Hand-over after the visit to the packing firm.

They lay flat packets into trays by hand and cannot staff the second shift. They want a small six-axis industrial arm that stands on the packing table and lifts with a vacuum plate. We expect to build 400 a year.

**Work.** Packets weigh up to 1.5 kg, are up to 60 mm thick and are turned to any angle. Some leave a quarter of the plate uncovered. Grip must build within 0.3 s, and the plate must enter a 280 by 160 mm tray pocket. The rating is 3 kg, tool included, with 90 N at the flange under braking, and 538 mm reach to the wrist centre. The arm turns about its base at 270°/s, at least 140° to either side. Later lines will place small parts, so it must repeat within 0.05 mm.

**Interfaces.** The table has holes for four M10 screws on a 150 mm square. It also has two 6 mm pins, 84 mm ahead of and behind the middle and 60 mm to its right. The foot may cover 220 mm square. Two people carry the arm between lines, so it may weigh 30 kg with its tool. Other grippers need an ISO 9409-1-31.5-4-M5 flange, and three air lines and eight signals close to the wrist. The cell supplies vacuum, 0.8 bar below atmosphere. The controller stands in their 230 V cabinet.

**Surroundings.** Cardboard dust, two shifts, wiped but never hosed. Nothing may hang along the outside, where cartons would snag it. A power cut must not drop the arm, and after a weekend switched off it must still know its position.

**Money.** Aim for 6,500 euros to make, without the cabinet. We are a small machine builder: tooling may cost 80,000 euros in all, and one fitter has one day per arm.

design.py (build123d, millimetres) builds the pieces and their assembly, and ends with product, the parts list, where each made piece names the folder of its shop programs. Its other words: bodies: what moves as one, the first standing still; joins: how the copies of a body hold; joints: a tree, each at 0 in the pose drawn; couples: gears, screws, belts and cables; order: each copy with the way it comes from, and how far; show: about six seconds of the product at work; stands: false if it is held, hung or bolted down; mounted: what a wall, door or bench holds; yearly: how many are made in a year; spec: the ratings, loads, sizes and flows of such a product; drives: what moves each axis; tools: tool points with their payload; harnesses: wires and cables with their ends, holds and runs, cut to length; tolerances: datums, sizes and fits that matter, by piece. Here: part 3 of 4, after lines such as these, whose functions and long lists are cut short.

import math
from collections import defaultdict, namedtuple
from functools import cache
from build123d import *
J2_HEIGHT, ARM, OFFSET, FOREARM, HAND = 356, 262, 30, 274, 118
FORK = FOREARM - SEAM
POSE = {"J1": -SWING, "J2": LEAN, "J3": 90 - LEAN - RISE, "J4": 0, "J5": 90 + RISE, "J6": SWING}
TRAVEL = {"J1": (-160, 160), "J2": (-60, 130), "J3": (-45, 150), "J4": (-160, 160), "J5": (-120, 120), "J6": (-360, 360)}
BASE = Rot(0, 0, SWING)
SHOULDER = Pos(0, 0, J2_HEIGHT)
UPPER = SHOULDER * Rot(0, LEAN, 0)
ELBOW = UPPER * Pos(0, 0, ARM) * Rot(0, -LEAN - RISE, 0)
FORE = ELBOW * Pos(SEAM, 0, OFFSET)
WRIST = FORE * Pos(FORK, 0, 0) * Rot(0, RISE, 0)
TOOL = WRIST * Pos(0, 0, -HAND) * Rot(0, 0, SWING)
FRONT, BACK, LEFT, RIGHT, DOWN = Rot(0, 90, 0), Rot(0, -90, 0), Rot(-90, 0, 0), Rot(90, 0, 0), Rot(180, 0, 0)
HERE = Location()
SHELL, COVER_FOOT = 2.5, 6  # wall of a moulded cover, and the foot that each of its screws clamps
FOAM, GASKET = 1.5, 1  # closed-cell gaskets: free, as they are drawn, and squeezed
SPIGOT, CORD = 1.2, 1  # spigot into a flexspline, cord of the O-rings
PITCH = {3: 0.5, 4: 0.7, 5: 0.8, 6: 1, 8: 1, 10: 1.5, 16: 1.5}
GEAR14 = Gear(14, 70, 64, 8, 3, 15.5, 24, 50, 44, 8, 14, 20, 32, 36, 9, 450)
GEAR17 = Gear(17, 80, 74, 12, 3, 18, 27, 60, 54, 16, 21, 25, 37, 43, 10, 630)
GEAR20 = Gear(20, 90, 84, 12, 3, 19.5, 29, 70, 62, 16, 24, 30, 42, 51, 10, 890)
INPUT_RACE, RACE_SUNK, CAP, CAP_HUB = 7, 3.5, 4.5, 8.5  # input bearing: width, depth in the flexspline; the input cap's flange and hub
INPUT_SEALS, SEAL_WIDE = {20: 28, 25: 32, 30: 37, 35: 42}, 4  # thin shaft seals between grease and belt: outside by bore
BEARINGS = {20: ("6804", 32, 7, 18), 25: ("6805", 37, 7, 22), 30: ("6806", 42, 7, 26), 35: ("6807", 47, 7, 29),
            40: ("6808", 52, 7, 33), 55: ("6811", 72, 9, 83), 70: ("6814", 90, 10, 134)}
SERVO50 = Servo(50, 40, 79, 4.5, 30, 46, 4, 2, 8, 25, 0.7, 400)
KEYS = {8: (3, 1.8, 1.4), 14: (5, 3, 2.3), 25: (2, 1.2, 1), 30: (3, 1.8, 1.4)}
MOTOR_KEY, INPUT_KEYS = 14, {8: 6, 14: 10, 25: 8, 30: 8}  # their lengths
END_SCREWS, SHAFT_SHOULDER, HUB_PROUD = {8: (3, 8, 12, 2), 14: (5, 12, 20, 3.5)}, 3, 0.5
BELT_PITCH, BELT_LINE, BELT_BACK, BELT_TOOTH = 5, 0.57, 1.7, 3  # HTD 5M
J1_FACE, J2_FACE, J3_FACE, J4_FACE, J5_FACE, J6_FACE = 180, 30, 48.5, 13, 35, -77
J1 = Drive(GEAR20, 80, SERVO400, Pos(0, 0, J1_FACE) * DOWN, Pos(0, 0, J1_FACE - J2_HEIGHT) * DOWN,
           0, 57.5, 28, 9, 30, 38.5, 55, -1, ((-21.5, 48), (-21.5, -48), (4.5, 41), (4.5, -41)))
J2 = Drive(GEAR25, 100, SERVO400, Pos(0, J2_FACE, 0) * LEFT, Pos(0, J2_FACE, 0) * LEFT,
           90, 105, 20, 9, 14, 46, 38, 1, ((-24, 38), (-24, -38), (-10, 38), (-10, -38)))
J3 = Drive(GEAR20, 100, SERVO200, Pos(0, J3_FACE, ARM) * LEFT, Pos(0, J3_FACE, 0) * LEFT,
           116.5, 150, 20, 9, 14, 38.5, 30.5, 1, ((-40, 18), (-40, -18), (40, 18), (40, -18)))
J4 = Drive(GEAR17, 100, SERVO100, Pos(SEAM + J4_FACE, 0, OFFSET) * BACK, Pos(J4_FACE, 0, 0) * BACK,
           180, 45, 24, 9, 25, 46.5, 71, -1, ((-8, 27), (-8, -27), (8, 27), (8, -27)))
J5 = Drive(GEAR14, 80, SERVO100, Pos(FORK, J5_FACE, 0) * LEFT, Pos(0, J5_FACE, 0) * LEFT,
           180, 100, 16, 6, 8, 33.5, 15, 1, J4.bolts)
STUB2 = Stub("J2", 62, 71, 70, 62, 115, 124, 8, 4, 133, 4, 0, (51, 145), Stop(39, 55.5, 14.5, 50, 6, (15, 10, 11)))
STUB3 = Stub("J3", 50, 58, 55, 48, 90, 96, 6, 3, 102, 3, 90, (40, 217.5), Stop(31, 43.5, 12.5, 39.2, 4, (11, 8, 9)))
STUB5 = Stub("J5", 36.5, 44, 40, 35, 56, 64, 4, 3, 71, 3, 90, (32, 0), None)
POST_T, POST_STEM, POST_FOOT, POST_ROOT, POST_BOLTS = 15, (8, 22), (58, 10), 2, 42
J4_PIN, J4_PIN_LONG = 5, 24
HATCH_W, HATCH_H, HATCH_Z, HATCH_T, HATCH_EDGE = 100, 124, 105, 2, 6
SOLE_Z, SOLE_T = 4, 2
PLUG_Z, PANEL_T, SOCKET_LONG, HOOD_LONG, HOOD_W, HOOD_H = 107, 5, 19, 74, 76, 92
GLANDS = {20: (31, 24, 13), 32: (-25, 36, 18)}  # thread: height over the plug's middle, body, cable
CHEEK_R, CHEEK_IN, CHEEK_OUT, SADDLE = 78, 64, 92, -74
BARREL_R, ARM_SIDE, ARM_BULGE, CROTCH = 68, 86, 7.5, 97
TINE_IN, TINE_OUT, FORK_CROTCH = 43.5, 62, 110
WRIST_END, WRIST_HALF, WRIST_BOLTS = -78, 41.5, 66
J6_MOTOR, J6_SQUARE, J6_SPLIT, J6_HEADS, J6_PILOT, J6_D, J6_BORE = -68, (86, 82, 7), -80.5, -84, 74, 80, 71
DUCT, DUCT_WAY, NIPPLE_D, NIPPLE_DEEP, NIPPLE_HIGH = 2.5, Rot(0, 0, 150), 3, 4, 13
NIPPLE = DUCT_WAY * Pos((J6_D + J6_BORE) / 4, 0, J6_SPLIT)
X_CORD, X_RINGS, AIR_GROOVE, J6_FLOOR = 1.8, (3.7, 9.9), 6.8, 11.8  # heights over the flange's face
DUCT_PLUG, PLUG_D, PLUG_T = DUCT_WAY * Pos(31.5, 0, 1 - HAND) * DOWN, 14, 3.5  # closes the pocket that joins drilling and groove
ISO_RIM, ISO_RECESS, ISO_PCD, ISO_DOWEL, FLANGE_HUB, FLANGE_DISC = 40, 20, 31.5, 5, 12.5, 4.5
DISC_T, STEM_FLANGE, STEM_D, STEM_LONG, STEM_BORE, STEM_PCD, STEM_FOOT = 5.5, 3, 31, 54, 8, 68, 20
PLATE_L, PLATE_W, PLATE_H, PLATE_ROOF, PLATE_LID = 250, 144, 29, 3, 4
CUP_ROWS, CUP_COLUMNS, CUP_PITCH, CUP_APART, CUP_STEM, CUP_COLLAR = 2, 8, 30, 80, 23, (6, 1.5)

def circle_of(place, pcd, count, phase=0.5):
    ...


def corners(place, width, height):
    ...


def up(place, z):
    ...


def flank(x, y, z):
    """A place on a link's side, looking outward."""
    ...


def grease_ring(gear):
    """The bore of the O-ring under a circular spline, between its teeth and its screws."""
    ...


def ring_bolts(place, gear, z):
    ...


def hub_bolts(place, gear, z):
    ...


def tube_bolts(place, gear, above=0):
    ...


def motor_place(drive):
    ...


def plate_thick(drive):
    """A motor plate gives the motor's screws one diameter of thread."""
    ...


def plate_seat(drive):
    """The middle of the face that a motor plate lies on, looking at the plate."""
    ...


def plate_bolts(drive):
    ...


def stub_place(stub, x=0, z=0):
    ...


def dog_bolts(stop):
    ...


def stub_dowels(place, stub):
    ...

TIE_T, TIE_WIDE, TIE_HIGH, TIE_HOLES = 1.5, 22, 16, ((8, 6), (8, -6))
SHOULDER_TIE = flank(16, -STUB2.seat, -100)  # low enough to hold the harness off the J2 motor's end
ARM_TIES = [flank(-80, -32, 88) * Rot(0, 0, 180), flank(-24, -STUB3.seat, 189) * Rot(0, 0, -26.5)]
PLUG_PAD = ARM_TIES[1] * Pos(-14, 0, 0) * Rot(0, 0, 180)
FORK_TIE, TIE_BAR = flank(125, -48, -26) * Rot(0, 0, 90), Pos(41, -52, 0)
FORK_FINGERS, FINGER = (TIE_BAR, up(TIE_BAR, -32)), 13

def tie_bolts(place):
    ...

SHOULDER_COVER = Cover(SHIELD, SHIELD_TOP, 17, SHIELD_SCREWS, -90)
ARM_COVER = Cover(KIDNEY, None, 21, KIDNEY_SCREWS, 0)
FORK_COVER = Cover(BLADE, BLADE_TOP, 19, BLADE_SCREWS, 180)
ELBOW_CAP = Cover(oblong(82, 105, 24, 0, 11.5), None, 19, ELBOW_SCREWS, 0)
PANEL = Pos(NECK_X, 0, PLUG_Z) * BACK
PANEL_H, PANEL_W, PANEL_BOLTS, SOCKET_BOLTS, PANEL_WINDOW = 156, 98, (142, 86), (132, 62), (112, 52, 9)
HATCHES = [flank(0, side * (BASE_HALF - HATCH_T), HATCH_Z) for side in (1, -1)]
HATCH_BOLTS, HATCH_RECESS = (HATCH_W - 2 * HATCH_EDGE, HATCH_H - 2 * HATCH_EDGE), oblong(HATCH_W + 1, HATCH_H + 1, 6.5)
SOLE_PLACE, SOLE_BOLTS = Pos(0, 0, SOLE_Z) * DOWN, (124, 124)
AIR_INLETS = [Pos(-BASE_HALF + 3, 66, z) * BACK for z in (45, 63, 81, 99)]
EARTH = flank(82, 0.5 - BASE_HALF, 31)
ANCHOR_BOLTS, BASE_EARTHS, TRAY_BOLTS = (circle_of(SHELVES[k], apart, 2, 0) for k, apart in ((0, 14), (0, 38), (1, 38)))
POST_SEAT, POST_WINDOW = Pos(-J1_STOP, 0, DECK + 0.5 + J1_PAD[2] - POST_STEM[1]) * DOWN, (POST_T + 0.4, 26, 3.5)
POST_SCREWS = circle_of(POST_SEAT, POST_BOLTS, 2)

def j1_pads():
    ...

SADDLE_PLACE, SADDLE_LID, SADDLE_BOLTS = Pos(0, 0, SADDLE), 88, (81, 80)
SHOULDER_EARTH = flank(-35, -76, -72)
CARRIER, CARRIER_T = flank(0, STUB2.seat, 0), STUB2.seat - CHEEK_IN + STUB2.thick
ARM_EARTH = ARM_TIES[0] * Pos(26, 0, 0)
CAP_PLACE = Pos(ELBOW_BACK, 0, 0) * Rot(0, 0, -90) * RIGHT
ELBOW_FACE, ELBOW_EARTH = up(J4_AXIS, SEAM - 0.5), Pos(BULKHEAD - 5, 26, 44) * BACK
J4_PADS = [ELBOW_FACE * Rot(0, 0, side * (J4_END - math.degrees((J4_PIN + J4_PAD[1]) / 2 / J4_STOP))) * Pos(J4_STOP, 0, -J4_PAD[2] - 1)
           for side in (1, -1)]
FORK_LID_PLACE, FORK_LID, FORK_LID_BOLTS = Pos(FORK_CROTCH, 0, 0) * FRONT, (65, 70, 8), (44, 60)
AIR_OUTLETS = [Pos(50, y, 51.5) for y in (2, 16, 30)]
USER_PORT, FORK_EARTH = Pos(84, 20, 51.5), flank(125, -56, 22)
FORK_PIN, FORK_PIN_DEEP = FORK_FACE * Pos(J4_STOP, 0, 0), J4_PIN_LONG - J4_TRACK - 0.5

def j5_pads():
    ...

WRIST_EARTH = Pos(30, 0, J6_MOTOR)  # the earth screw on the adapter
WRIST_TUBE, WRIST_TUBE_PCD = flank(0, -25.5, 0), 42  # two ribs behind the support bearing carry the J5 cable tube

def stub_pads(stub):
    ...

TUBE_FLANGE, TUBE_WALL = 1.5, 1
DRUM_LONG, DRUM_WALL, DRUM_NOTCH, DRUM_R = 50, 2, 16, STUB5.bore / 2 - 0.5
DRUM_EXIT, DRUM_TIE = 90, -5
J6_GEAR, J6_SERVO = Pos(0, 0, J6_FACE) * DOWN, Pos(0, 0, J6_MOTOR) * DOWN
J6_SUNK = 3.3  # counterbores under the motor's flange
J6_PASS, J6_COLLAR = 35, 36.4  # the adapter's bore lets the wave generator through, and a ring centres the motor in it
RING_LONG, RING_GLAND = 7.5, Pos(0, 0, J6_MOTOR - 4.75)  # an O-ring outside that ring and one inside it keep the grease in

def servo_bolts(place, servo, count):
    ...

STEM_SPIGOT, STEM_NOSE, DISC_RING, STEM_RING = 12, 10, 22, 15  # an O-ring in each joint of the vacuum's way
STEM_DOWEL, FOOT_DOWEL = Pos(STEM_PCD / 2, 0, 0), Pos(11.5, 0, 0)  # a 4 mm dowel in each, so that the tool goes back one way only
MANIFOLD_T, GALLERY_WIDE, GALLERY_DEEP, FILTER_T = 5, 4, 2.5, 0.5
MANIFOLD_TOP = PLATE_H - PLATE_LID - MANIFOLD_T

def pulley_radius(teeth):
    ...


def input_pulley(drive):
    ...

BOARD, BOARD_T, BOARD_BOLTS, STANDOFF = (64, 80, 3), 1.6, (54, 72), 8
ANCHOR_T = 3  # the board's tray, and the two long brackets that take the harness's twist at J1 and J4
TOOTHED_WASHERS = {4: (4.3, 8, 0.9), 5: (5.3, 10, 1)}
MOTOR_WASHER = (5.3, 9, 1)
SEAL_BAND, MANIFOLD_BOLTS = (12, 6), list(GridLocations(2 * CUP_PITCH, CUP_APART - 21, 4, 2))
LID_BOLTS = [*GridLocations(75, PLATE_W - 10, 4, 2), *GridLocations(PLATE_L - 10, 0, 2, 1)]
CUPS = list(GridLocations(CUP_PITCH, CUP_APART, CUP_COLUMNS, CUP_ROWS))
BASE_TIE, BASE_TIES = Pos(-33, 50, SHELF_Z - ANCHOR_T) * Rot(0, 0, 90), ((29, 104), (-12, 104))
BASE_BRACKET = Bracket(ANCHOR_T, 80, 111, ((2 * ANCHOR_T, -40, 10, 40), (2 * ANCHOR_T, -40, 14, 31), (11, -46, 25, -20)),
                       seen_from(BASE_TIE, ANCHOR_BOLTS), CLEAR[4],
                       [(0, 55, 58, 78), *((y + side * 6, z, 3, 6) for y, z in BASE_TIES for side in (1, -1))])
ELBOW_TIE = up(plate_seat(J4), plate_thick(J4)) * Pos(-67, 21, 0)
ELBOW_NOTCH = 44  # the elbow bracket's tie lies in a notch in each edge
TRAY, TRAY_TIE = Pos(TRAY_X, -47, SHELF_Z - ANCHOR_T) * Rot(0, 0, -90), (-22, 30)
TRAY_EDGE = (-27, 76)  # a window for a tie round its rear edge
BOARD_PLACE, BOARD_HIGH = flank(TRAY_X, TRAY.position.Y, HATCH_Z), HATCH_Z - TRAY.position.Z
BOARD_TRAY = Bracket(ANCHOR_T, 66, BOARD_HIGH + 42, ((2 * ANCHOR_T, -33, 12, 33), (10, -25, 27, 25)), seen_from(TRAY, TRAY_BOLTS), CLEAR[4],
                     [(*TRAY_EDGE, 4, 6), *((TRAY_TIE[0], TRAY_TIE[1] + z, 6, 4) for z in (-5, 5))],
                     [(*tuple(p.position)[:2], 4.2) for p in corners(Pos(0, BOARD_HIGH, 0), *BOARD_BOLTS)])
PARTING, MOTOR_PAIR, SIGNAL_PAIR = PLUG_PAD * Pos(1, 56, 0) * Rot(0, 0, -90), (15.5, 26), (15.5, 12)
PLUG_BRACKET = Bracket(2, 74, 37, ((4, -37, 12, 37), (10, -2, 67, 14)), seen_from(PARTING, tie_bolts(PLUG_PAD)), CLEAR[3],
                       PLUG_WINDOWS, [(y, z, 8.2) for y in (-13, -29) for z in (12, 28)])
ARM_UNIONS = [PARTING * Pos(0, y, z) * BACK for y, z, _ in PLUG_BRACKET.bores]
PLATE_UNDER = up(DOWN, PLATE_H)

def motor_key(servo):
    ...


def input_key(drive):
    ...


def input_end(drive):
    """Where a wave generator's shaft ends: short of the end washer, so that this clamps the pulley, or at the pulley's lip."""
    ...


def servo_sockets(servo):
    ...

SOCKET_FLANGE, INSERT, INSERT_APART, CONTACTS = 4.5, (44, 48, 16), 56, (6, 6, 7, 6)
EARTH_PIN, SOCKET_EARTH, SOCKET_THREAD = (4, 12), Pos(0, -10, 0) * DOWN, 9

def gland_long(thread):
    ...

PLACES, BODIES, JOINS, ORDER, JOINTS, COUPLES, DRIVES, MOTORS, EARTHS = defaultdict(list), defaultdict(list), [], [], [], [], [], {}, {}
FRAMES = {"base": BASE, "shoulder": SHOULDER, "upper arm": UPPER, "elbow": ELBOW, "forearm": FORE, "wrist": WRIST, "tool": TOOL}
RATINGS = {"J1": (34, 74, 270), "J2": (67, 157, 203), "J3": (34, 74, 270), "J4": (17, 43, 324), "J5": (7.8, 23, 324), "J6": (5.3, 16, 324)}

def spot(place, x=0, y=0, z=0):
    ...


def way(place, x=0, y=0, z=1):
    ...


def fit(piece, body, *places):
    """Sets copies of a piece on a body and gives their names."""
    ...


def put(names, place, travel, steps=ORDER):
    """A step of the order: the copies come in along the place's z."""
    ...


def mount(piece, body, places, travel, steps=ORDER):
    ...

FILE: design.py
def group(name):
    ORDER.append({"group": name, "steps": []})
    return ORDER[-1]["steps"]


def o_ring(bore, body, face, travel, steps=ORDER):
    mount(f"O ring {bore}", body, [up(face, -CORD / 4)], travel, steps)


def bearing(bore, place, outer, inner, kind="Bearing"):
    name = f"{kind} {BEARINGS[bore][0]}"
    return fit(f"{name} outer ring", outer, place) + fit(f"{name} inner ring", inner, place)


def hinge(name, on, moves, place):
    joint = {"name": name, "type": "hinge", "on": on, "moves": moves, "at": spot(place), "axis": way(place)}
    JOINTS.append(joint | ({"range": [end - POSE[name] for end in TRAVEL[name]]} if name in TRAVEL else {}))


def servo_unit(joint, servo, body, place, steps):
    stator, brake, encoder = (fit(f"Servo {servo.watts} W {part}", body, place)[0] for part in ("stator", "brake", "encoder"))
    rotor, = fit(f"Servo {servo.watts} W rotor", f"{joint} rotor", place)
    rated, peak, speed = RATINGS[joint]
    DRIVES.append({"joint": joint, "by": [stator, rotor], "rated": rated, "peak": peak, "speed": speed, "brake": True})
    MOTORS[joint] = stator, servo, place
    put([stator, rotor, brake, encoder], place, 60, steps)
    lay_key(servo.shaft, MOTOR_KEY, f"{joint} rotor", place * motor_key(servo), steps)


def lay_key(shaft, long, body, place, steps):
    wide = KEYS[shaft][0]
    mount(f"Key {wide}x{wide}x{long}", body, [place], 30, steps)


def end_screw(shaft, body, end, steps):
    m, screw, _, thick = END_SCREWS[shaft]
    mount(f"End washer M{m}", body, [up(end, HUB_PROUD)], 20, steps)
    mount(f"Sunk screw M{m}x{screw}", body, [up(end, HUB_PROUD + thick)], 30, steps)


def motor_hub(piece, place, servo, body, motor, steps):
    """A pulley or wave generator on a motor's keyed shaft, with end washer and end screw."""
    hub, = put(fit(piece, body, place), motor, 40, steps)
    end_screw(servo.shaft, body, up(motor, servo.reach), steps)
    return hub


def gear_piece(drive, member):
    """The J3 reducer has the size of J1's and another ratio."""
    return f"J3 {member.lower()}" if drive is J3 else f"{member} {drive.gear.size}"


def reducer(joint, drive, outer, inner):
    """The reducer as it is built on the bench, with input cap and seals. Its keyed pulley has an end screw, or is shrunk on a hollow shaft."""
    gear, shaft, steps = drive.gear, f"{joint} input", group(f"{joint} reducer")
    at = FRAMES[outer] * drive.fixed
    face = up(at, gear.length)
    flexspline, = fit(gear_piece(drive, "Flexspline"), outer, at)
    generator, = fit(f"{joint} wave generator", shaft, at)
    spline, = fit(gear_piece(drive, "Circular spline"), inner, FRAMES[inner] * drive.moving)
    put([flexspline, generator, spline, *fit(gear_piece(drive, "Lip seal"), outer, at)], at, 60, steps)
    for place, body, kind in ((up(face, -RACE_SUNK), outer, "Open bearing"), (at * DOWN, inner, "Bearing")):
        _, cone = put(bearing(gear.journal, place, body, shaft, kind), place, 40, steps)
        JOINS.append([cone, generator, "press"])
    mount(f"O ring {gear.hub + 4}", outer, [up(face, CORD / 4)], 40, steps)
    cap, = mount("J2 carrier" if drive is J2 else f"Input cap {gear.size}", outer, [face], 40, steps)
    seal, = mount(f"Input seal {gear.journal}", outer, [up(face, (CARRIER_T if drive is J2 else CAP_HUB) - SEAL_WIDE)], 40, steps)
    if drive is J2:
        mount("Screw M4x30", outer, ring_bolts(face * DOWN, gear, gear.ring), 50, steps)
    COUPLES.append({"follows": shaft, "drive": joint, "ratio": drive.ratio + 1, "between": [generator, spline], "unit": True})
    lay_key(drive.shaft, INPUT_KEYS[drive.shaft], shaft, at * input_key(drive), steps)
    flange = up(at, drive.pulley + input_pulley(drive).long) * DOWN if drive.way > 0 else up(at, drive.pulley)
    driven, = put(fit(f"Pulley {drive.teeth}T bore {drive.shaft}", shaft, flange), at, 40, steps)
    JOINS.append([seal, cap, "press"])
    if drive.shaft in END_SCREWS:
        end_screw(drive.shaft, shaft, up(at, input_end(drive)), steps)
    else:
        JOINS.append([driven, generator, "press"])
    return driven


def output_ring(drive, inner, steps=ORDER):
    o_ring(grease_ring(drive.gear), inner, FRAMES[inner] * drive.moving, 90, steps)


def output_screws(drive, inner, screw, travel):
    mount(screw, inner, hub_bolts(FRAMES[inner] * drive.moving * DOWN, drive.gear, drive.gear.wall), travel)


def belt_drive(joint, drive, body, driven, plate, clock, axis, entry):
    """The motor with its plate and pulley. clock turns the motor's sockets; entry is its way in."""
    frame, servo, rotor, steps = FRAMES[body], drive.servo, f"{joint} rotor", group(f"{joint} motor")
    at = frame * motor_place(drive) * Rot(0, 0, clock)
    line = frame * drive.fixed * Rot(0, 0, drive.heading)
    servo_unit(joint, servo, body, at, steps)
    put(fit(plate, body, frame * plate_seat(drive)), at, 40, steps)
    heads = [up(p * DOWN, servo.flange) for p in servo_bolts(at, servo, servo.n)]
    if servo.m == 5:
        mount("Motor washer", body, heads, servo.length + 20, steps)
        heads = [up(p, MOTOR_WASHER[2]) for p in heads]
    mount("Screw M5x14" if servo.m == 5 else "Screw M4x10", body, heads, servo.length + 20, steps)
    pulley = f"Pulley {drive.teeth}T bore {servo.shaft}" + " with hub" * (servo.shaft == drive.shaft)
    driver = motor_hub(pulley, up(at, SHAFT_SHOULDER), servo, rotor, at, steps)
    ORDER.append({"put": [f"@{joint} motor"], **entry})
    belt = fit(f"{joint} belt", body, up(line, drive.pulley + 1 - drive.way / 2))
    hinge(f"{joint} input", body, f"{joint} input", line * axis)
    hinge(rotor, body, rotor, line * Pos(drive.centres, 0, drive.face) * axis)
    COUPLES.append({"follows": rotor, "drive": f"{joint} input", "between": [driver, driven], "belt": belt[0]})


def make_belt(drive):  # HTD 5M; its teeth are drawn along the free spans only
    tip = pulley_radius(drive.teeth) + 0.03
    with BuildPart() as part:
        with BuildSketch(Pos(drive.centres / 2, 0, 0)):
            SlotCenterToCenter(drive.centres, 2 * (tip + BELT_BACK))
            SlotCenterToCenter(drive.centres, 2 * tip, mode=Mode.SUBTRACT)
            with GridLocations(BELT_PITCH, 2 * tip - 1, round(drive.centres / BELT_PITCH) - 4, 2):
                Circle(BELT_TOOTH / 2)
        extrude(amount=drive.belt)
    return part.part


def lay_belt(joint):
    """An endless belt goes over the flanged pulley first and then over the other's open end, and the motor is slid back to tighten it."""
    ORDER.append({"put": [f"{joint} belt-1"], "in_place": "wound"})


def plate_screws(drive, body, screw="Screw M4x12", travel=60):
    mount(screw, body, [FRAMES[body] * up(p, plate_thick(drive)) for p in plate_bolts(drive)], travel)


def stop_pads(joint, body, places, holder, steps=ORDER):
    JOINS.extend([*mount(f"{joint} stop pad", body, [place], 45, steps), holder, "glue"] for place in places)

def flange_dowels(stub, body, place, casting):
    long = 2 * stub.m + 2
    JOINS.extend([dowel, casting, "press"] for dowel in mount(f"Dowel {stub.m}x{long}", body, stub_dowels(up(place, stub.thick - long), stub), 50))


def support(stub, outer, inner, screw, **where):
    """The stub shaft opposite a reducer, with its bearing and stop. It centres itself on the bearing before its screws are tightened."""
    at, deep, (fork, casting) = FRAMES[outer] * stub_place(stub, **where), stub.seat - stub.side, (f"{body.capitalize()}-1" for body in (outer, inner))
    race, _ = put(bearing(stub.journal, up(at * DOWN, deep), inner, outer), at, 60)
    JOINS.append([race, casting, "press"])
    if stop := stub.stop:
        side = FRAMES[inner] * flank(0, -stub.side, 0)
        mount(f"{stub.joint} dog", inner, [side], 60)
        mount(f"Screw M{stub.m}x20", inner, [side * up(p, stop.deep - stub.m) for p in dog_bolts(stop)], 60)
    steps = group(f"{stub.joint} support")
    shaft, = mount(f"{stub.joint} stub shaft", outer, [at], 30, steps)
    if stop:
        stop_pads(stub.joint, outer, [at * place for place in stub_pads(stub)], shaft, steps)
    put([f"@{stub.joint} support"], at, 80)
    mount(screw, outer, circle_of(up(at, stub.thick), stub.pcd, stub.n), 60)
    if stop:
        flange_dowels(stub, outer, at, fork)


def cable_bracket(body, place):
    at = FRAMES[body] * place
    mount("Cable bracket", body, [at], 80)
    mount("Screw M3x6", body, tie_bolts(up(at, TIE_T)), 80)


def earth_screw(name, body, place, travel, steps=ORDER):
    """The ring lug lies between washer and head, which are drawn touching."""
    mount("Earth washer M4", body, [FRAMES[body] * place], travel, steps)
    head = FRAMES[body] * up(place, TOOTHED_WASHERS[4][2])
    EARTHS[name] = *mount("Bonding screw", body, [head], travel, steps), head


def cover(piece, gasket, spec, body, place, flipped=False):
    """A cover on its gasket. On the belt side the outline is seen from behind, so it is flipped."""
    screws = [place * Pos(x, -y if flipped else y, GASKET + SHELL) for x, y in spec.screws]
    for names, back in ((fit(gasket, body, up(place, GASKET) * DOWN if flipped else place), 11), (fit(piece, body, up(place, GASKET)), 11),
                        (fit("Cover screw", body, *screws), 27)):
        if spec is ELBOW_CAP:  # comes down between the upper arm's tines
            ORDER.append({"put": names, "path": [way(place, z=back), way(place, 0, 150, 0)]})
        else:
            put(names, place, 40)


def build_j1():
    at = BASE * J1.fixed
    mount("Base", "base", [BASE], 10)
    steps = group("J1 stop")
    post, = mount("J1 stop post", "base", [BASE * POST_SEAT * DOWN * up(Plane.YZ.location, -POST_T / 2)], 10, steps)
    stop_pads("J1", "base", [BASE * place for place in j1_pads()], post, steps)
    put(["@J1 stop"], at, 200)
    mount("Screw M6x20", "base", [BASE * up(p, POST_FOOT[1]) for p in POST_SCREWS], 190)
    driven = reducer("J1", J1, "base", "shoulder")
    put(["@J1 reducer"], at, 220)
    mount("Screw M3x30", "base", ring_bolts(at, GEAR20, GEAR20.length + CAP), 200)
    lay_belt("J1")  # it hangs on the input pulley, and the motor's pulley comes up into it
    belt_drive("J1", J1, "base", driven, "J1 motor plate", -90, DOWN,
               {"path": [way(BASE, 0, 0, -10), way(BASE, -8, 0, 0), way(BASE, -14, 0, -30), way(BASE, 0, 0, -140)]})
    plate_screws(J1, "base", travel=160)
    steps = group("shoulder")
    mount("Shoulder", "shoulder", [SHOULDER], 10, steps)
    output_ring(J1, "shoulder", steps)
    put(["@shoulder"], SHOULDER, 60)
    output_screws(J1, "shoulder", "Screw M3x25", 280)
    put(fit("J1 cable tube", "shoulder", SHOULDER * J1.moving), SHOULDER, 320)
    mount("Screw M3x6", "shoulder", tube_bolts(SHOULDER * J1.moving, GEAR20, TUBE_FLANGE), 280)


def build_j2():
    at = SHOULDER * J2.fixed
    driven = reducer("J2", J2, "shoulder", "upper arm")
    belt_drive("J2", J2, "shoulder", driven, "J2 motor plate", 90, HERE, {"path": [[0, 6, 0], [0, 0, 11.5], [0, 160, 0]]})
    plate_screws(J2, "shoulder")
    mount("Saddle lid", "shoulder", [SHOULDER * SADDLE_PLACE * Pos(0, CHEEK_IN, 0) * Rot(0, 0, -90)], 170)
    mount("Button screw M3x5", "shoulder", corners(SHOULDER * up(SADDLE_PLACE, 1), *SADDLE_BOLTS), 170)
    put(fit("Upper arm", "upper arm", UPPER), SHOULDER, 170)
    output_ring(J2, "upper arm")
    put(["@J2 reducer"], at, 100)
    mount("Screw M4x10", "shoulder", circle_of(SHOULDER * up(CARRIER, STUB2.thick), STUB2.pcd, STUB2.n), 50)
    flange_dowels(STUB2, "shoulder", SHOULDER * CARRIER, "Shoulder-1")
    output_screws(J2, "upper arm", "Screw M4x30", 160)
    support(STUB2, "shoulder", "upper arm", "Screw M4x10")
    lay_belt("J2")
    cable_bracket("shoulder", SHOULDER_TIE)
    earth_screw("shoulder earth", "shoulder", SHOULDER_EARTH, 40)


def build_j3():
    at = UPPER * J3.fixed
    put(fit("Elbow", "elbow", ELBOW), UPPER, 170)
    output_ring(J3, "elbow")
    driven = reducer("J3", J3, "upper arm", "elbow")
    put(["@J3 reducer"], at, 80)
    mount("Screw M3x30", "upper arm", ring_bolts(at, GEAR20, GEAR20.length + CAP), 60)
    output_screws(J3, "elbow", "Screw M3x25", 170)
    support(STUB3, "upper arm", "elbow", "Screw M3x8", z=ARM)
    belt_drive("J3", J3, "upper arm", driven, "J3 motor plate", -90, HERE, {"from": way(at), "travel": 140})
    plate_screws(J3, "upper arm", "Button screw M4x12")
    lay_belt("J3")
    for place in ARM_TIES:
        cable_bracket("upper arm", place)
    earth_screw("arm earth", "upper arm", ARM_EARTH, 80)
    steps = group("parting")
    mount("Plug bracket", "upper arm", [UPPER * PARTING], 10, steps)
    mount("Air union", "upper arm", [UPPER * p for p in ARM_UNIONS], 30, steps)
    for place in ARM_UNIONS:
        mount("Thin nut M8x1", "upper arm", [UPPER * up(place * DOWN, PLUG_BRACKET.t)], 80, steps)
    put(["@parting"], UPPER * PARTING, 80)
    mount("Screw M3x8", "upper arm", tie_bolts(UPPER * up(PLUG_PAD, PLUG_BRACKET.t)), 80)


def build_j4():
    at = ELBOW * J4.fixed * DOWN
    driven = reducer("J4", J4, "elbow", "forearm")
    put(["@J4 reducer"], at, 70)
    mount("Screw M3x30", "elbow", ring_bolts(at, GEAR17, GEAR17.ring - GEAR17.length), 50)
    belt_drive("J4", J4, "elbow", driven, "Wrist motor plate", 180, DOWN, J4_ENTRY)
    lay_belt("J4")  # it passes flat between the motor's end washer and the bulkhead
    heads = [ELBOW * up(p, plate_thick(J4)) for p in plate_bolts(J4)]
    ORDER.append({"put": fit("Elbow bracket", "elbow", ELBOW * ELBOW_TIE),
                  "path": [way(ELBOW, -30, 0, 0), way(ELBOW, 0, 1, 0), way(ELBOW, -62, 0, 0), way(ELBOW, 0, 0, 120)]})
    for screw, places in (("Screw M4x10", heads[1::2]), ("Screw M4x12", [up(p, ANCHOR_T) for p in heads[::2]])):
        ORDER.append({"put": fit(screw, "elbow", *places), "path": [way(ELBOW, -104, 0, 0), way(ELBOW, 0, 0, 120)]})
    earth_screw("elbow earth", "elbow", ELBOW_EARTH, 150)
    stop_pads("J4", "elbow", [ELBOW * place for place in J4_PADS], "Elbow-1")
    steps = group("forearm")
    mount("Forearm", "forearm", [FORE], 10, steps)
    output_ring(J4, "forearm", steps)
    JOINS.append([*mount(f"Stop pin {J4_PIN}", "forearm", [FORE * up(FORK_PIN, -FORK_PIN_DEEP)], 30, steps), "Forearm-1", "press"])
    stop_pads("J5", "forearm", [FORE * place for place in j5_pads()], "Forearm-1", steps)
    put(["@forearm"], at, 60)
    output_screws(J4, "forearm", "Screw M3x25", 250)
    put(fit("J4 cable tube", "forearm", FORE * J4.moving), at, 290)
    mount("Screw M3x6", "forearm", tube_bolts(FORE * J4.moving, GEAR17, TUBE_FLANGE), 250)


J4_ENTRY = {"turn": {"at": spot(ELBOW, 41, 0, 6), "axis": [0, 1, 0], "angle": 20},
            "path": [way(ELBOW, -20, 0, 9), way(ELBOW, -25, 0, 20), way(ELBOW, -80, 0, 32), way(ELBOW, -60, 0, 120)]}


def build_j5():
    at = FORE * J5.fixed
    mount("Fork lid", "forearm", [FORE * FORK_LID_PLACE], 140)
    mount("Button screw M3x5", "forearm", corners(FORE * up(FORK_LID_PLACE, 1), *FORK_LID_BOLTS), 140)
    put(fit("Wrist", "wrist", WRIST), WRIST * DOWN, 120)
    output_ring(J5, "wrist")
    driven = reducer("J5", J5, "forearm", "wrist")
    put(["@J5 reducer"], at, 60)
    mount("Screw M3x25", "forearm", ring_bolts(at, GEAR14, GEAR14.length + CAP), 50)
    output_screws(J5, "wrist", "Screw M3x25", 130)
    mount("J5 cable tube", "wrist", [WRIST * WRIST_TUBE], 60)
    mount("Button screw M3x8", "wrist", circle_of(WRIST * up(WRIST_TUBE, TUBE_FLANGE), WRIST_TUBE_PCD, 2, 0), 60)
    support(STUB5, "forearm", "wrist", "Button screw M3x8", x=FORK)
    belt_drive("J5", J5, "forearm", driven, "Wrist motor plate", -90, HERE, {"from": way(at), "travel": 110})
    plate_screws(J5, "forearm", "Screw M4x10")
    lay_belt("J5")
    cable_bracket("forearm", FORK_TIE)
    earth_screw("fork earth", "forearm", FORK_EARTH, 40)
    mount("Air union", "forearm", [FORE * p for p in AIR_OUTLETS], 30)
    mount("User socket", "forearm", [FORE * USER_PORT], 30)


def build_j6():
    """Flange, reducer, adapter, motor and housing are built as one unit, which takes its hose and plugs and goes into the wrist from below."""
    at, turned, motor, steps = WRIST * J6_GEAR, up(TOOL, HAND) * J6_GEAR, WRIST * J6_SERVO, group("J6 adapter")
    mount("J6 adapter", "wrist", [WRIST], 10, steps)
    o_ring(grease_ring(GEAR14), "wrist", at, 20, steps)
    mount(f"O ring {J6_PASS}", "wrist", [WRIST * RING_GLAND], 20, steps)
    steps = group("J6 motor")
    servo_unit("J6", SERVO50, "wrist", motor, steps)
    mount(f"O ring {SERVO50.spigot}", "wrist", [up(motor, 0.65 * CORD)], 40, steps)
    put(fit("Centring ring", "wrist", up(WRIST, J6_MOTOR)), motor, 40, steps)
    generator = motor_hub("J6 wave generator", at, SERVO50, "J6 rotor", motor, steps)
    steps = group("J6 housing")
    housing, = mount("J6 housing", "wrist", [WRIST], 10, steps)
    for z, side in zip(X_RINGS, (DOWN, HERE)):
        mount("Flange seal", "wrist", [up(WRIST, z - HAND) * side], 40, steps)
    for piece, place in (("Duct plug", up(DUCT_PLUG, -PLUG_T)), ("Vacuum fitting", NIPPLE)):
        JOINS.append([*mount(piece, "wrist", [WRIST * place], 20, steps), housing, "press"])
    steps = group("J6 drive")
    flange, = mount("Tool flange", "tool", [TOOL], 10, steps)  # it takes its dowel while its back can lie on the press's anvil
    JOINS.append([*mount("Dowel 5x12", "tool", [TOOL * DOWN * Pos(ISO_PCD / 2, 0, -7)], 20, steps), flange, "press"])
    o_ring(GEAR14.hub + 4, "tool", up(TOOL, FLANGE_HUB + FLANGE_DISC), 20, steps)
    flexspline, = fit("J6 flexspline", "tool", turned)
    put([flexspline, *fit("J6 lip seal", "tool", turned), *fit("J6 circular spline", "wrist", at)], WRIST, 40, steps)
    mount("Screw M3x20", "tool", ring_bolts(turned * DOWN, GEAR14, GEAR14.ring - GEAR14.length), 40, steps)
    put(["@J6 adapter"], WRIST, 30, steps)
    mount("Screw M3x20", "wrist", hub_bolts(WRIST, GEAR14, J6_MOTOR - J6_SUNK), 40, steps)
    put(["@J6 motor"], WRIST, 40, steps)
    mount("Screw M4x10", "wrist", [up(p * DOWN, SERVO50.flange) for p in servo_bolts(motor, SERVO50, 2)], 100, steps)
    earth_screw("wrist earth", "wrist", WRIST_EARTH, 100, steps)
    put(["@J6 housing"], at, 70, steps)
    put(["@J6 drive"], at, 120)
    mount("Bright screw", "wrist", corners(up(WRIST, J6_HEADS) * DOWN, WRIST_BOLTS, WRIST_BOLTS), 60)
    hinge("J6 rotor", "wrist", "J6 rotor", motor * DOWN)
    COUPLES.append({"follows": "J6 rotor", "drive": "J6", "ratio": -50, "between": [generator, flexspline], "unit": True})


def bonded_screws(screw, places):
    """Toothed washers bite through the paint, and the screws go into bare threads."""
    mount("Earth washer M4", "base", places, 40)
    mount(screw, "base", [up(place, TOOTHED_WASHERS[4][2]) for place in places], 40)


def build_connections():
    """The harnesses go in while the base is open below and behind; the inserts take their contacts outside it."""
    panel, board, sole = BASE * PANEL, BASE * BOARD_PLACE, BASE * Pos(0, 0, SOLE_Z - SOLE_T)
    mount("Air union", "base", [BASE * p for p in AIR_INLETS], 60)
    mount("Earth washer M5", "base", [BASE * EARTH], 20)
    mount("Earth screw", "base", [BASE * up(EARTH, TOOTHED_WASHERS[5][2])], 20)
    steps = group("board")
    tray, = mount("Board tray", "base", [BASE * TRAY], 10, steps)
    posts = corners(board, *BOARD_BOLTS)
    JOINS.extend([post, tray, "press"] for post in mount("Standoff", "base", posts, 40, steps))
    mount("Encoder board", "base", [up(board, STANDOFF)], 40, steps)
    mount("Screw M3x6", "base", [up(p, STANDOFF + BOARD_T) for p in posts], 40, steps)
    ORDER.append({"put": ["@board"], "path": [way(BASE, 0, 0, -5), way(BASE, 0, 20, 0), way(BASE, 0, 0, -160)]})
    ORDER.append({"put": fit("Base bracket", "base", BASE * BASE_TIE), "path": [way(BASE, 0, 0, -5), way(BASE, 0, -22, 0), way(BASE, 0, 0, -150)]})
    mount("Screw M4x10", "base", [BASE * up(p, ANCHOR_T) for p in ANCHOR_BOLTS + TRAY_BOLTS], 50)
    for name, place in zip(("base earth", "main earth"), BASE_EARTHS):
        earth_screw(name, "base", place, 50)
    mount("Rear panel", "base", [panel], 30)
    bonded_screws("Bright screw", corners(up(panel, PANEL_T), *PANEL_BOLTS))
    steps = group("socket")
    inserts = [fit(f"{name} insert", "base", panel * Pos(side * INSERT_APART / 2, 0, PANEL_T))[0] for name, side in (("Power", -1), ("Signal", 1))]
    put(fit("Socket", "base", up(panel, PANEL_T)) + inserts, panel, 60, steps)
    earth_screw("socket earth", "base", up(PANEL, PANEL_T) * SOCKET_EARTH, 30, steps)
    put(["@socket"], panel, 60)
    bonded_screws("Screw M4x10", corners(up(panel, PANEL_T + SOCKET_FLANGE), *SOCKET_BOLTS))
    put(fit("Sole", "base", sole), DOWN, 20)
    mount("Button screw M3x8", "base", corners(sole * DOWN, *SOLE_BOLTS), 20)


def build_covers():
    for side in (-1, 1):
        upright = Rot(0, 0, 90 + 90 * side)
        cover("Shoulder cover", "Shoulder gasket", SHOULDER_COVER, "shoulder", SHOULDER * flank(0, side * CHEEK_OUT, 0) * upright)
        cover("Left arm cover" if side > 0 else "Right arm cover", "Arm gasket", ARM_COVER, "upper arm", UPPER * flank(0, side * ARM_SIDE, 0), side > 0)
        cover("Fork cover", "Fork gasket", FORK_COVER, "forearm", FORE * flank(0, side * TINE_OUT, 0))
    cover("Elbow cap", "Elbow gasket", ELBOW_CAP, "elbow", ELBOW * CAP_PLACE)
    for hatch in HATCHES:
        mount("Hatch", "base", [BASE * hatch], 20)
        mount("Hatch screw", "base", corners(BASE * up(hatch, HATCH_T), *HATCH_BOLTS), 20)
    hood = BASE * up(PANEL, PANEL_T + SOCKET_LONG)
    mount("Hood", "base", [hood], 30)
    for thread, (x, _, _) in GLANDS.items():
        mount(f"Gland M{thread}", "base", [hood * Pos(x, 0, HOOD_LONG)], 20)


def sealed(piece, place, ring, dowel, air_filter=None):
    """A piece of the tool, which gets its filter, the O-ring on its top face and the dowel in its underside on the bench."""
    steps = group(piece.lower())
    copy, = mount(piece, "tool", [place], 10, steps)
    if air_filter is not None:
        JOINS.append([*mount("Air filter", "tool", [air_filter], 20, steps), copy, "press"])
    o_ring(ring, "tool", place, 20, steps)
    JOINS.append([*mount("Dowel 4x8", "tool", [up(dowel * DOWN, -5)], 40, steps), copy, "press"])
    return [f"@{piece.lower()}"]


def build_tool():
    down, stem = TOOL * DOWN, up(TOOL, -DISC_T)
    plate = up(stem, -STEM_LONG)
    inside = up(plate, PLATE_LID - PLATE_H)
    put(sealed("Tool disc", TOOL, DISC_RING, stem * STEM_DOWEL, up(stem, 2 + FILTER_T) * DOWN), down, 20)
    mount("Sunk screw M5x12", "tool", circle_of(up(down, DISC_T - 0.2), ISO_PCD, 4), 20)
    put(sealed("Tool stem", stem, STEM_RING, plate * FOOT_DOWEL), down, 20)
    mount("Button screw M4x8", "tool", circle_of(up(stem * DOWN, STEM_FLANGE), STEM_PCD, 4), 90)
    put(fit("Vacuum plate", "tool", plate), down, 40)
    mount("Screw M4x12", "tool", circle_of(plate * up(DOWN, PLATE_ROOF), STEM_FOOT, 4), 50)
    mount(f"O ring {STEM_NOSE}", "tool", [up(plate * DOWN, MANIFOLD_TOP + 0.6 * CORD)], 20)
    steps = group("manifold")
    mount("Manifold", "tool", [inside], 10, steps)
    mount("Plate gasket", "tool", [up(inside, (FOAM + GASKET) / 2) * DOWN], 20, steps)
    mount("Cup plate", "tool", [inside * DOWN], 20, steps)
    mount("Button screw M3x10", "tool", [plate * PLATE_UNDER * p for p in MANIFOLD_BOLTS], 20, steps)
    put(["@manifold"], down, 30)
    mount("Button screw M3x10", "tool", [plate * PLATE_UNDER * p for p in LID_BOLTS], 20)
    stems = mount("Cup stem", "tool", [plate * PLATE_UNDER * p for p in CUPS], 20)
    cups = mount("Suction cup", "tool", [plate * PLATE_UNDER * up(p, CUP_STEM) for p in CUPS], 20)
    JOINS.extend([cup, stalk, "press"] for cup, stalk in zip(cups, stems))


AXES = {"J1": Pos(0, 0, J1_FACE), "J2": SHOULDER * LEFT, "J3": ELBOW * LEFT, "J4": FORE * FRONT, "J5": WRIST * LEFT, "J6": up(WRIST, J6_FACE)}
for (axis, place), outer, inner in zip(AXES.items(), FRAMES, list(FRAMES)[1:]):
    hinge(axis, outer, inner, place)
for build in (build_j1, build_j2, build_j3, build_j4, build_j5, build_j6, build_connections, build_covers, build_tool):
    build()


# The controller stands in a cabinet of its own, with the six drives and the two-channel stop that cuts them and the brakes.
#   Motors: 3 x 230 V from the drives; J1, J2 2.5 A, J3 1.4 A, J4, J5 1.1 A, J6 0.7 A, three times as much at peak;
#       power cable, power insert, U V W and earth to each motor's Micro-Fit socket
#   Brakes: 24 V, 0.3 A each, from the drives' brake outputs, the same way; they close without power
#   Encoders: 24 V, 0.15 A, by signal cable and signal insert to the encoder board, whose converter gives each 5 V, 0.1 A
#       at its DF11 socket (4.8 V or more at J6, whatever the cable's length); an RS-485 pair goes the same way
#   Screens: each pair's drain wire is on pin 4 at both ends and has its own contact in the insert;
#       the two cables' braids end in the glands of the metal hood
#   Turn counts: 3.35 V from the 3.6 V cell on the encoder board
#   Earth: power cable, hood, leading earth pin, socket; from its terminal to a screw in the base casting,
#       and from a second one a bonding wire to a screw in every link; toothed washers bond the rear panel
#   User lines: nine at 24 V, 0.5 A, by the encoder board to the M12 socket on the forearm
#   Air: three 4 mm hoses to the forearm, and a fourth for vacuum through the wrist and the flange
# The J1 and J4 belts go round the harness. To change them, the first is passed over the harness's lower end with its insert,
# and the second over the forearm's harness, which unplugs under the right arm cover.
ENCODER_PINS = {joint: ("+5V", "GND", "VBAT", "SCREEN", f"{joint}_A", f"{joint}_B") for joint in AXES}
USER_PINS = tuple(f"USER{k}" for k in range(1, 10))
SIGNAL_PINS = ("+24V", "GND", "+24V", "GND", "SENSE", *USER_PINS, *(net for pins in ENCODER_PINS.values() for net in pins[3:]))
MOTOR_PINS = (("U", "red"), ("V", "white"), ("W", "black"), ("PE", "green-yellow"), ("BRAKE+", "yellow"), ("BRAKE-", "blue"))
FLEX = "PTFE flex 600 V"
COLOURS = ("brown", "blue", "white", "green", "pink", "yellow", "black", "grey", "red")
# Free lengths, by the end or hold that a run leads to
LENGTHS = {"power": 145, "tray edge": 150, "tray": 58, "base earth": 140, "hoses": 75, "inlet 1": 118, "inlet 2": 102, "inlet 3": 86, "inlet 4": 72,
           "board J2": 80, "board J3": 90, "board J4": 92, "board J5": 102, "board J6": 104, "board J8": 70,
           "shoulder": 445, "shoulder earth": 72, "J2 motor": 122, "J2 encoder": 122,
           "hump": 272, "J3 motor": 100, "J3 encoder": 105, "arm earth": 80,
           "motors": 82, "signals": 78, "union 1": 62, "union 2": 75, "union 3": 68, "union 4": 80,
           "from motors": 65, "from signals": 65, "from tail 1": 44, "from tail 2": 47, "from tail 3": 50, "from tail 4": 54,
           "elbow": 200, "J4 motor": 60, "J4 encoder": 70, "elbow earth": 125,
           "bell": 324, "J5 motor": 90, "J5 encoder": 100, "user": 130, "fork earth": 82, "fork": 95,
           "air": 84, "outlet 1": 108, "outlet 2": 118, "outlet 3": 133,
           "wrist": 297, "J6": 98, "J6 motor": 60, "J6 encoder": 75, "wrist earth": 130, "outlet 4": 130,
           "tray back": 125, "J1 motor": 125, "J1 encoder": 135, "earth tie": 100, "main earth": 78, "board J7": 175,
           "power to cabinet": 113, "signal to cabinet": 126}
MOVING = ("shoulder", "hump", "elbow", "bell", "wrist")  # the runs to these holds cross a joint


def run(start, end, *legs):
    """From one end or hold to the next. A leg is a link's frame and the points in it that the fitter leads the run through."""
    via = [start, LENGTHS[end], *(spot(frame, *point) for frame, *points in legs for point in points), end]
    return {"via": via, "cover": "braid"} if end in MOVING else via


def wound(*points):
    """Points of a run round an axis, each as bearing, radius and height."""
    return [Vector(r, 0, z).rotate(Axis.Z, bearing) for bearing, r, z in points]


def plug(copy, kind, place, **words):
    return {"on": copy, "by": kind, "at": spot(place), "out": way(place), "row": way(place, 0, 1, 0), **words}


def motor_plugs(joint):
    stator, servo, place = MOTORS[joint]
    power, encoder = (place * socket for socket in servo_sockets(servo))
    return {f"{joint} motor": plug(stator, "Micro-Fit 2x3", power), f"{joint} encoder": plug(stator, "DF11 2x3", encoder)}


def board_plug(ref):
    return {f"board {ref}": {"board": "Encoder board-1", "ref": ref, "keyed": "numbered sleeves and staggered lengths"}}


def contacts(name, side, numbers):
    back, grid = BASE * PANEL * Pos(side * INSERT_APART / 2, 0, PANEL_T) * DOWN, list(GridLocations(*CONTACTS))
    middle = sum((grid[k - 1].position for k in numbers), Vector()) / len(numbers)
    return plug(f"{name} insert-1", "ferrule", back * Pos(middle), pins={str(k): spot(back * grid[k - 1]) for k in numbers})


def motor_wires(joint, start, first, end=None, last=0):
    """A motor's six wires, from the pins after first at one end to its plug, or to the pins after last at another."""
    servo = MOTORS[joint][1]
    size = "AWG24" if servo.amps > 2 else "AWG26"
    return [["PE" if pin == "PE" else f"{joint}_{pin}", f"{start}.{first + k}", f"{end or joint + ' motor'}.{last + k}",
             f"{size if k < 5 else 'AWG28'} {colour} {FLEX}", (servo.amps, servo.amps, servo.amps, 0, 0.3, 0.3)[k - 1]]
            for k, (pin, colour) in enumerate(MOTOR_PINS, 1)]


def encoder_wires(joint, start, first, end=None, last=0):
    return [[net, f"{start}.{first + k}", f"{end or joint + ' encoder'}.{last + k}", f"AWG28 {colour} {FLEX}", 0.1]
            for k, (net, colour) in enumerate(zip(ENCODER_PINS[joint], ("red", "black", "orange")), 1)]


def encoder_pair(joint, start, first, end=None, last=0):
    return {"kind": "2x0.08 screened twisted pair robot cable with drain wire", "d": 1.8, "from": start, "to": end or f"{joint} encoder",
            "cores": [[ENCODER_PINS[joint][k - 1], str(first + k), str(last + k), colour, 0.02] for k, colour in ((4, "grey"), (5, "blue"), (6, "violet"))]}


def user_wires(start, first, end, last):
    return [[net, f"{start}.{first + k}", f"{end}.{last + k}", f"AWG28 {colour} {FLEX}", 0.5] for k, (net, colour) in enumerate(zip(USER_PINS, COLOURS), 1)]


def bonding_wires(*pins):
    return [["PE", start, end, f"AWG20 green-yellow {FLEX}"] for start, end in zip(pins, pins[1:])]


def hoses(start, end):
    return [{"kind": "PU hose 4x2.5", "d": 4, "from": f"{start} {k}", "to": f"{end} {k}"} for k in range(1, 5)]


def hose_ends(name, frame, places, first, inside=True):
    return {f"{name} {k}": plug(f"Air union-{first + k}", "fitting", frame * (up(p * DOWN, 14) if inside else up(p, 6))) for k, p in enumerate(places, 1)}


def lug(name, frame, *out):
    screw, head = EARTHS[name]
    return {name: {"on": screw, "by": "ring M4", "at": spot(head), "out": way(frame, *out), "row": way(head)}}


def plug_pairs(facing, other):
    """One half of each of the two pairs in the plug bracket."""
    return {name: plug("Plug bracket-1", kind, UPPER * PARTING * Pos(PLUG_BRACKET.t / 2, y, z) * facing, mates=f"{other}.{name}", fitted_in_place=True)
            for name, kind, (y, z) in (("motors", "Micro-Fit 2x10", MOTOR_PAIR), ("signals", "DF11 2x14", SIGNAL_PAIR))}


def tie(copy, place, along):
    return {"tie": copy, "at": spot(place), "along": way(place, *along)}


def arm_harness():
    """From the base through J1 and J2 to the plug bracket. Under J1 it hangs in a free loop, which lengthens the stretch that is twisted.

    Across the joints the wires lie greased in a loose braid, where each twists by itself. At each tie they are dry, in a wrap of rubber tape.
    """
    joints = list(AXES)[1:]
    ends = {"power": contacts("Power", -1, range(7, 37)), **plug_pairs(BACK, "Forearm"),
            **hose_ends("inlet", BASE, AIR_INLETS, 7), **hose_ends("union", UPPER, ARM_UNIONS, 0, inside=False),
            **lug("base earth", BASE, 0, -1, 0), **lug("shoulder earth", SHOULDER, 0.8, 0, 0.6), **lug("arm earth", UPPER, 0, 0, 1)}
    for ref in (*joints, "J8"):
        ends |= board_plug(ref)
    wires = [*user_wires("board J8", 0, "signals", 18), *bonding_wires("base earth.1", "shoulder earth.1", "arm earth.1", "motors.19")]
    cables = hoses("inlet", "union")
    for k, joint in enumerate(joints):
        power, signal = (("motors", 6 * k - 12), ("signals", 6 * k - 12)) if k > 1 else ((), ())
        ends |= {} if power else motor_plugs(joint)
        wires += motor_wires(joint, "power", 6 * k + 6, *power) + encoder_wires(joint, f"board {joint}", 0, *signal)
        cables.append(encoder_pair(joint, f"board {joint}", 0, *signal))
    holds = {"base": tie("Base bracket-1", BASE * BASE_TIE * Pos(-7.5, *BASE_TIES[0]), (0, 0, -1)),
             "hoses": tie("Base bracket-1", BASE * BASE_TIE * Pos(ANCHOR_T + 5.5, *BASE_TIES[1]), (0, 0, -1)),
             "tray edge": tie("Board tray-1", BASE * TRAY * Pos(ANCHOR_T / 2, -BOARD_TRAY.wide / 2 - 4, TRAY_EDGE[1]), (0, 0, -1)),
             "tray": tie("Board tray-1", BASE * TRAY * Pos(ANCHOR_T + 5.5, *TRAY_TIE), (0, 1, 0)),
             "shoulder": tie("Cable bracket-1", SHOULDER * SHOULDER_TIE * Pos(-8.5, -2, 12), (0, 1, 0)),
             "hump": tie("Cable bracket-2", UPPER * ARM_TIES[0] * Pos(-8.5, 0, 12), (0, -1, 0))}
    runs = [run("base", "power", (BASE, (-66, 34, 143), (-72, 20, 128), (-68, 12, 98), (-76, 2, 81))),
            run("base", "tray edge", (BASE, (-60, 32, 141), (-56, 0, 139), (-48, -38, 126))),
            run("tray edge", "tray", (BASE, (-46, -51, 62))),
            *(run("tray", f"board {ref}", (BASE, (-12, -61, 54), (-10, -73, 67))) for ref in (*joints, "J8")),
            run("base", "hoses", (BASE, (-40, 53, 150))),
            run("hoses", "base earth", (BASE, (4, 60, 84), (19, 50, 50), (19, 42, 28))),
            *(run("hoses", f"inlet {k}", (BASE, (-46, 66, p.position.Z))) for k, p in enumerate(AIR_INLETS, 1)),
            run("base", "shoulder", (BASE, (-62, 42, 56), (-54, 36, 30), (-31, 21, 19), (-9, 6, 30), (0, 0, 56), (0, 0, 125), (0, 0, 185)),
                (SHOULDER, (1, -18, -150), (4, -56, -147), (7, -77, -128))),
            *(run("shoulder", f"J2 {name}", (SHOULDER, (0, -86, -84), (-14, -86, -90), (-24, -72, -104), (-44, -58, z)))
              for name, z in (("motor", -102), ("encoder", -112))),
            run("shoulder", "shoulder earth", (SHOULDER, (3, -83, -70), (-14, -80, -58))),
            run("shoulder", "hump", (SHOULDER, (6, -91, -48), (0, -80, -10), (0, -48, 0)), (UPPER, (-22, -20, 18), (-58, -30, 52))),
            *(run("hump", f"J3 {name}", (UPPER, (-64, -44, 114), (x - 14, -42, z + 10), (x, -27, z)))
              for name, x, z in (("motor", -29, 103), ("encoder", -25, 115))),
            run("hump", "arm earth", (UPPER, (-76, -45, 112), (-90, -41, 124), (-104, -36, 114))),
            *(run("hump", end) for end in ("motors", "signals", "union 1", "union 2", "union 3", "union 4"))]
    return {"name": "Arm", "after": "Rear panel-1", "ends": ends, "holds": holds, "runs": runs, "wires": wires, "cables": cables}

def forearm_harness():
    """From the plug bracket through J3, J4 and J5. A loop under the elbow's cap lengthens the stretch that J4 twists.

    At J5 it winds on and off the cable tube. With the tie there cut, that turn feeds into the wrist, and the J6 drive comes out to be unplugged.
    """
    ends = {**plug_pairs(FRONT, "Arm"), **hose_ends("tail", UPPER, ARM_UNIONS, 0), **hose_ends("outlet", FORE, AIR_OUTLETS, 4),
            "outlet 4": plug("Vacuum fitting-1", "fitting", WRIST * up(NIPPLE, NIPPLE_HIGH)),
            "user": plug("User socket-1", "DF11 2x5", FORE * up(USER_PORT, -10) * DOWN),
            **lug("elbow earth", ELBOW, 0, -0.6, 0.8), **lug("fork earth", FORE, -1, 0, 0), **lug("wrist earth", WRIST, 0, 1, 0)}
    wires = [*user_wires("signals", 18, "user", 0), *bonding_wires("motors.19", "elbow earth.1", "fork earth.1", "wrist earth.1")]
    cables = hoses("tail", "outlet")
    for k, joint in enumerate(list(AXES)[3:]):
        ends |= motor_plugs(joint)
        wires += motor_wires(joint, "motors", 6 * k) + encoder_wires(joint, "signals", 6 * k)
        cables.append(encoder_pair(joint, "signals", 6 * k))
    drum = WRIST * WRIST_TUBE * Rot(0, 0, DRUM_TIE)
    holds = {"arm": tie("Cable bracket-3", UPPER * ARM_TIES[1] * Pos(-6.5, 0, 12), (0, 1, 0)),
             "elbow": tie("Elbow bracket-1", ELBOW * ELBOW_TIE * Pos(ANCHOR_T + 7.5, 0, ELBOW_NOTCH), (0, 0, 1)),
             "bell": tie("Forearm-1", FORE * TIE_BAR * Pos(10, FINGER / 2, 0), (0, -1, 0)),
             "air": tie("Forearm-1", FORE * FORK_FINGERS[1] * Pos(8.5, FINGER / 2, 0), (0, 1, 0)),
             "fork": tie("Cable bracket-4", FORE * FORK_TIE * Pos(-3.5, 0, 12), (0, -1, 0)),
             "wrist": tie("J5 cable tube-1", drum * Pos(DRUM_R + 4, 0, DRUM_LONG - 5), (0, 1, 0)) | {"after": "@J6 drive"},
             "J6": {"at": spot(WRIST, -2, -9, 17), "along": way(WRIST * Rot(15, 0, 0), 0, 1, 0)}}
    runs = [*([end, LENGTHS[f"from {end}"], "arm"] for end in ("motors", "signals", "tail 1", "tail 2", "tail 3", "tail 4")),
            run("arm", "elbow", (UPPER, (-16, -81, 220), (2, -76, 252)), (ELBOW, (10, -46, 6), (12, -26, 24), (2, -21, 40))),
            *(run("elbow", f"J4 {name}", (ELBOW, (-34, -18, 40), (-47, y, 26))) for name, y in (("motor", -9), ("encoder", 2))),
            run("elbow", "elbow earth", (ELBOW, (-28, -16, 46), (-22, -6, 57), (25, 8, 61), (50, 14, 60))),
            run("elbow", "bell", (ELBOW, (-40, -26, 46), (-61, -14, 39), (-60, 6, 28), (-38, 11, 25), (-5, 0, OFFSET), (44, 0, OFFSET)),
                (FORE, (22, 0, 0), (43, -8, 0))),
            *(run("bell", f"J5 {name}", (FORE, (58, -60, -8), (x - 6, -56, -30), (x, -43, -41))) for name, x in (("motor", 78), ("encoder", 90))),
            run("bell", "air", (FORE, (52, -60, -2), (52, -69, -16), (52, -60, -30))),
            *(run("air", f"outlet {k}", (FORE, (52, p.position.Y - 14, -26), (52, p.position.Y, 0))) for k, p in enumerate(AIR_OUTLETS, 1)),
            run("bell", "user", (FORE, (55, -59, 12), (62, -40, 27), (82, 8, 26))),
            run("bell", "fork earth", (FORE, (66, -60, 8), (95, -57, 21))),
            run("bell", "fork", (FORE, (68, -64, -8), (100, -61, -27))),
            run("fork", "wrist", (drum, *wound((-470, 36, 33), *((-40 * k, 32, 43 - k) for k in range(11, 2, -1)), (-80, 27, 43), (-40, 23, 45)))),
            run("wrist", "J6", (drum, *wound((45, 20, 44), (100, 14, 39), (140, 11, 27), (130, 11, 8)))),
            run("J6", "J6 motor", (WRIST, (6, 4, 22), (20, 4, 20), (31, -4, 11))),
            run("J6", "J6 encoder", (WRIST, (4, 10, 21), (18, 19, 14), (31, 17, 5))),
            run("J6", "wrist earth", (WRIST, (4, 12, 19), (24, 20, 0), (32, 19, -45))),
            run("J6", "outlet 4", (WRIST, (-6, 9, 21), (-24, 18, 10), (-32, 19, -20)))]
    return {"name": "Forearm", "after": "User socket-1", "ends": ends, "holds": holds, "runs": runs, "wires": wires, "cables": cables}


def base_harnesses():
    def lead(name, ends, *runs, **content):
        return {"name": name, "after": "Rear panel-1", "ends": ends, "runs": [{"via": via, "cover": "sleeve"} for via in runs], **content}
    motor, encoder = ({name: end} for name, end in motor_plugs("J1").items())
    singles, edge = SIGNAL_PINS.index("SCREEN"), BASE * BASE_TIE * Pos(ANCHOR_T / 2, BASE_BRACKET.wide / 2 + 2.5, 45)
    return [lead("J1 power", {"insert": contacts("Power", -1, range(1, 7))} | motor,
                 run("insert", "tray back", (BASE, (-78, -12, 66), (-66, -40, 84), (-56, -45, 62))),
                 run("tray back", "J1 motor", (BASE, (20, -42, 46), (52, -56, 28))),
                 holds={"tray back": tie("Board tray-1", BASE * TRAY * Pos(-2, *TRAY_TIE), (0, 1, 0))}, wires=motor_wires("J1", "insert", 0)),
            lead("J1 feedback", board_plug("J1") | encoder, run("board J1", "J1 encoder", (BASE, (0, -82, 76), (28, -70, 44), (48, -52, 17))),
                 wires=encoder_wires("J1", "board J1", 0), cables=[encoder_pair("J1", "board J1", 0)]),
            lead("Earth", lug("socket earth", BASE, 0, 1, 0) | lug("main earth", BASE, -1, 0, 0),
                 run("socket earth", "earth tie", (BASE, (-88, 17, 110), (-76, 32, 112), (-79, 50, 94))),
                 run("earth tie", "main earth", (BASE, (-70, 56, 38), (-52, 67, 25))),
                 holds={"earth tie": tie("Base bracket-1", edge, (0, 0, -1))},
                 wires=[["PE", "socket earth.1", "main earth.1", "1.5 mm2 green-yellow"]]),
            lead("Signals", {"insert": contacts("Signal", 1, range(1, len(SIGNAL_PINS) + 1))} | board_plug("J7"),
                 run("insert", "board J7", (BASE, (-60, -2, 118), (-56, -45, 112), (-50, -76, 118), (-30, -84, 122))),
                 wires=[[net, f"insert.{k}", f"board J7.{k}", f"AWG26 {COLOURS[k % 9]}", 0.5] for k, net in enumerate(SIGNAL_PINS[:singles], 1)],
                 cables=[encoder_pair(joint, "insert", singles + 3 * k - 3, "board J7", singles + 3 * k - 3) for k, joint in enumerate(AXES)])]


def controller_cable(name, thread, kind, amps, tail):
    """From its gland in the hood to where it leaves for the cabinet."""
    x, _, d = GLANDS[thread]
    gland, end = BASE * PANEL * Pos(x, 0, PANEL_T + SOCKET_LONG + HOOD_LONG + gland_long(thread)), f"{name.lower()} to cabinet"
    return {"name": f"{name} cable", "runs": [run("hood", end)],
            "ends": {"hood": plug("Socket-1", "heavy-duty", gland, drawn=f"Gland M{thread}-1", amps=10),
                     end: {"by": "open", "at": spot(BASE * tail), "out": way(BASE * tail)}},
            "cables": [{"kind": kind, "d": d, "from": "hood", "to": end, "amps": amps}]}


HARNESSES = [arm_harness(), forearm_harness(), *base_harnesses(),
             controller_cable("Power", 32, "37x0.5 screened flex motor cable", 2.5, Pos(-340, 0, 74) * Rot(0, 80, 0)),
             controller_cable("Signal", 20, "26x0.14 screened cable in twisted pairs, six of them with a screen and drain wire of their own", 0.5,
                              Pos(-325, 22, 80) * Rot(0, 0, -18) * Rot(0, 48, 0))]

# ---------------------------------------------------------------- list of pieces
ORANGE, BLACK, SATIN = "#f7941d paint", "#1b1b20 paint", "#1b1b20 plastic"
MADE = {
    ("aluminium A356", BLACK): ["Base"],
    ("aluminium A356", ORANGE): ["Shoulder", "Upper arm", "Elbow", "Forearm", "Wrist"],
    ("PC-ABS", SATIN): ["Shoulder cover", "Right arm cover", "Left arm cover", "Fork cover"],
    ("PC-ABS", "#f7941d plastic"): ["Elbow cap"],
    ("foam", "black rubber"): ["Shoulder gasket", "Arm gasket", "Fork gasket", "Elbow gasket", "Plate gasket"],
    ("aluminium 6061-T6", "aluminium"): [
        "Input cap 14", "Input cap 17", "Input cap 20", "J2 carrier", "Centring ring", "Tool disc", "Tool stem", "Vacuum plate", "Cup plate", "Manifold",
        "Pulley 28T bore 30", "Pulley 28T bore 14", "Pulley 20T bore 14", "Pulley 24T bore 25", "Pulley 24T bore 8", "Pulley 16T bore 8",
        "Pulley 20T bore 14 with hub", "Pulley 16T bore 8 with hub"],
    ("aluminium 7075-T6", "aluminium"): ["J2 stub shaft", "J3 stub shaft", "J5 stub shaft", "J2 dog", "J3 dog"],
    ("aluminium 6061-T6", "black anodised"): ["J6 adapter", "J6 housing"],
    ("aluminium 5052-H32", BLACK): ["Hatch", "Rear panel"],
    ("aluminium 5052-H32", ORANGE): ["Saddle lid", "Fork lid"],
    ("mild steel S235", "zinc steel"): ["J1 motor plate", "J2 motor plate", "J3 motor plate", "Wrist motor plate", "J1 stop post", "Elbow bracket"],
    ("aluminium 5052-H32", "aluminium"): ["Sole", "Board tray", "Base bracket"],
    ("steel DC01", "zinc steel"): ["Cable bracket", "Plug bracket"],
    ("steel C45", "nickel"): ["Tool flange"],
    ("acetal (POM)", "white plastic"): ["J1 cable tube", "J4 cable tube", "J5 cable tube"]}
PIECES = {name: {"folder": name.lower().replace(" ", "_"), "material": material, "finish": finish}
          for (material, finish), names in MADE.items() for name in names}


def thread(place, d, pitch, long, male=False):
    return {"male": male, "d": d, "pitch": pitch, "from": spot(place), "to": spot(place, z=-long)}


def buy(piece, name, material=None, finish=None, grams=None, threads=None):
    words = {"bought": name, "material": material, "finish": finish, "grams": grams, "threads": threads}
    PIECES[piece] = {word: value for word, value in words.items() if value}


def buy_reducer(gear, ratio, flexspline, spline, seal, generator):
    name = f"strain wave reducer, hat type, size {gear.size}, {ratio}:1, with crossed roller bearing"
    buy(flexspline, name, "steel", "steel", round(0.45 * gear.grams))
    buy(spline, name, "steel", "blackened steel", round(0.33 * gear.grams),
        [thread(p, gear.m, PITCH[gear.m], 10.5) for p in hub_bolts(DOWN, gear, gear.ring - gear.length)])
    buy(generator, name, "steel", "steel", round((0.22 if ratio > 50 else 0.12) * gear.grams))
    buy(seal, name, "rubber NBR", "black rubber", 3)


for axis, drive in (("J1", J1), ("J2", J2), ("J3", J3), ("J4", J4), ("J5", J5)):
    members = [gear_piece(drive, member) for member in ("Flexspline", "Circular spline", "Lip seal")]
    buy_reducer(drive.gear, drive.ratio, *members, f"{axis} wave generator")
    buy(f"{axis} belt", f"timing belt HTD {2 * drive.centres + BELT_PITCH * drive.teeth:g}-5M-{drive.belt}", "rubber CR", "black rubber")
    if drive.shaft in END_SCREWS:
        m, screw, _, _ = END_SCREWS[drive.shaft]
        PIECES[f"{axis} wave generator"]["threads"] = [thread(up(HERE, input_end(drive)), m, PITCH[m], screw)]
buy_reducer(GEAR14, 50, "J6 flexspline", "J6 circular spline", "J6 lip seal", "J6 wave generator")
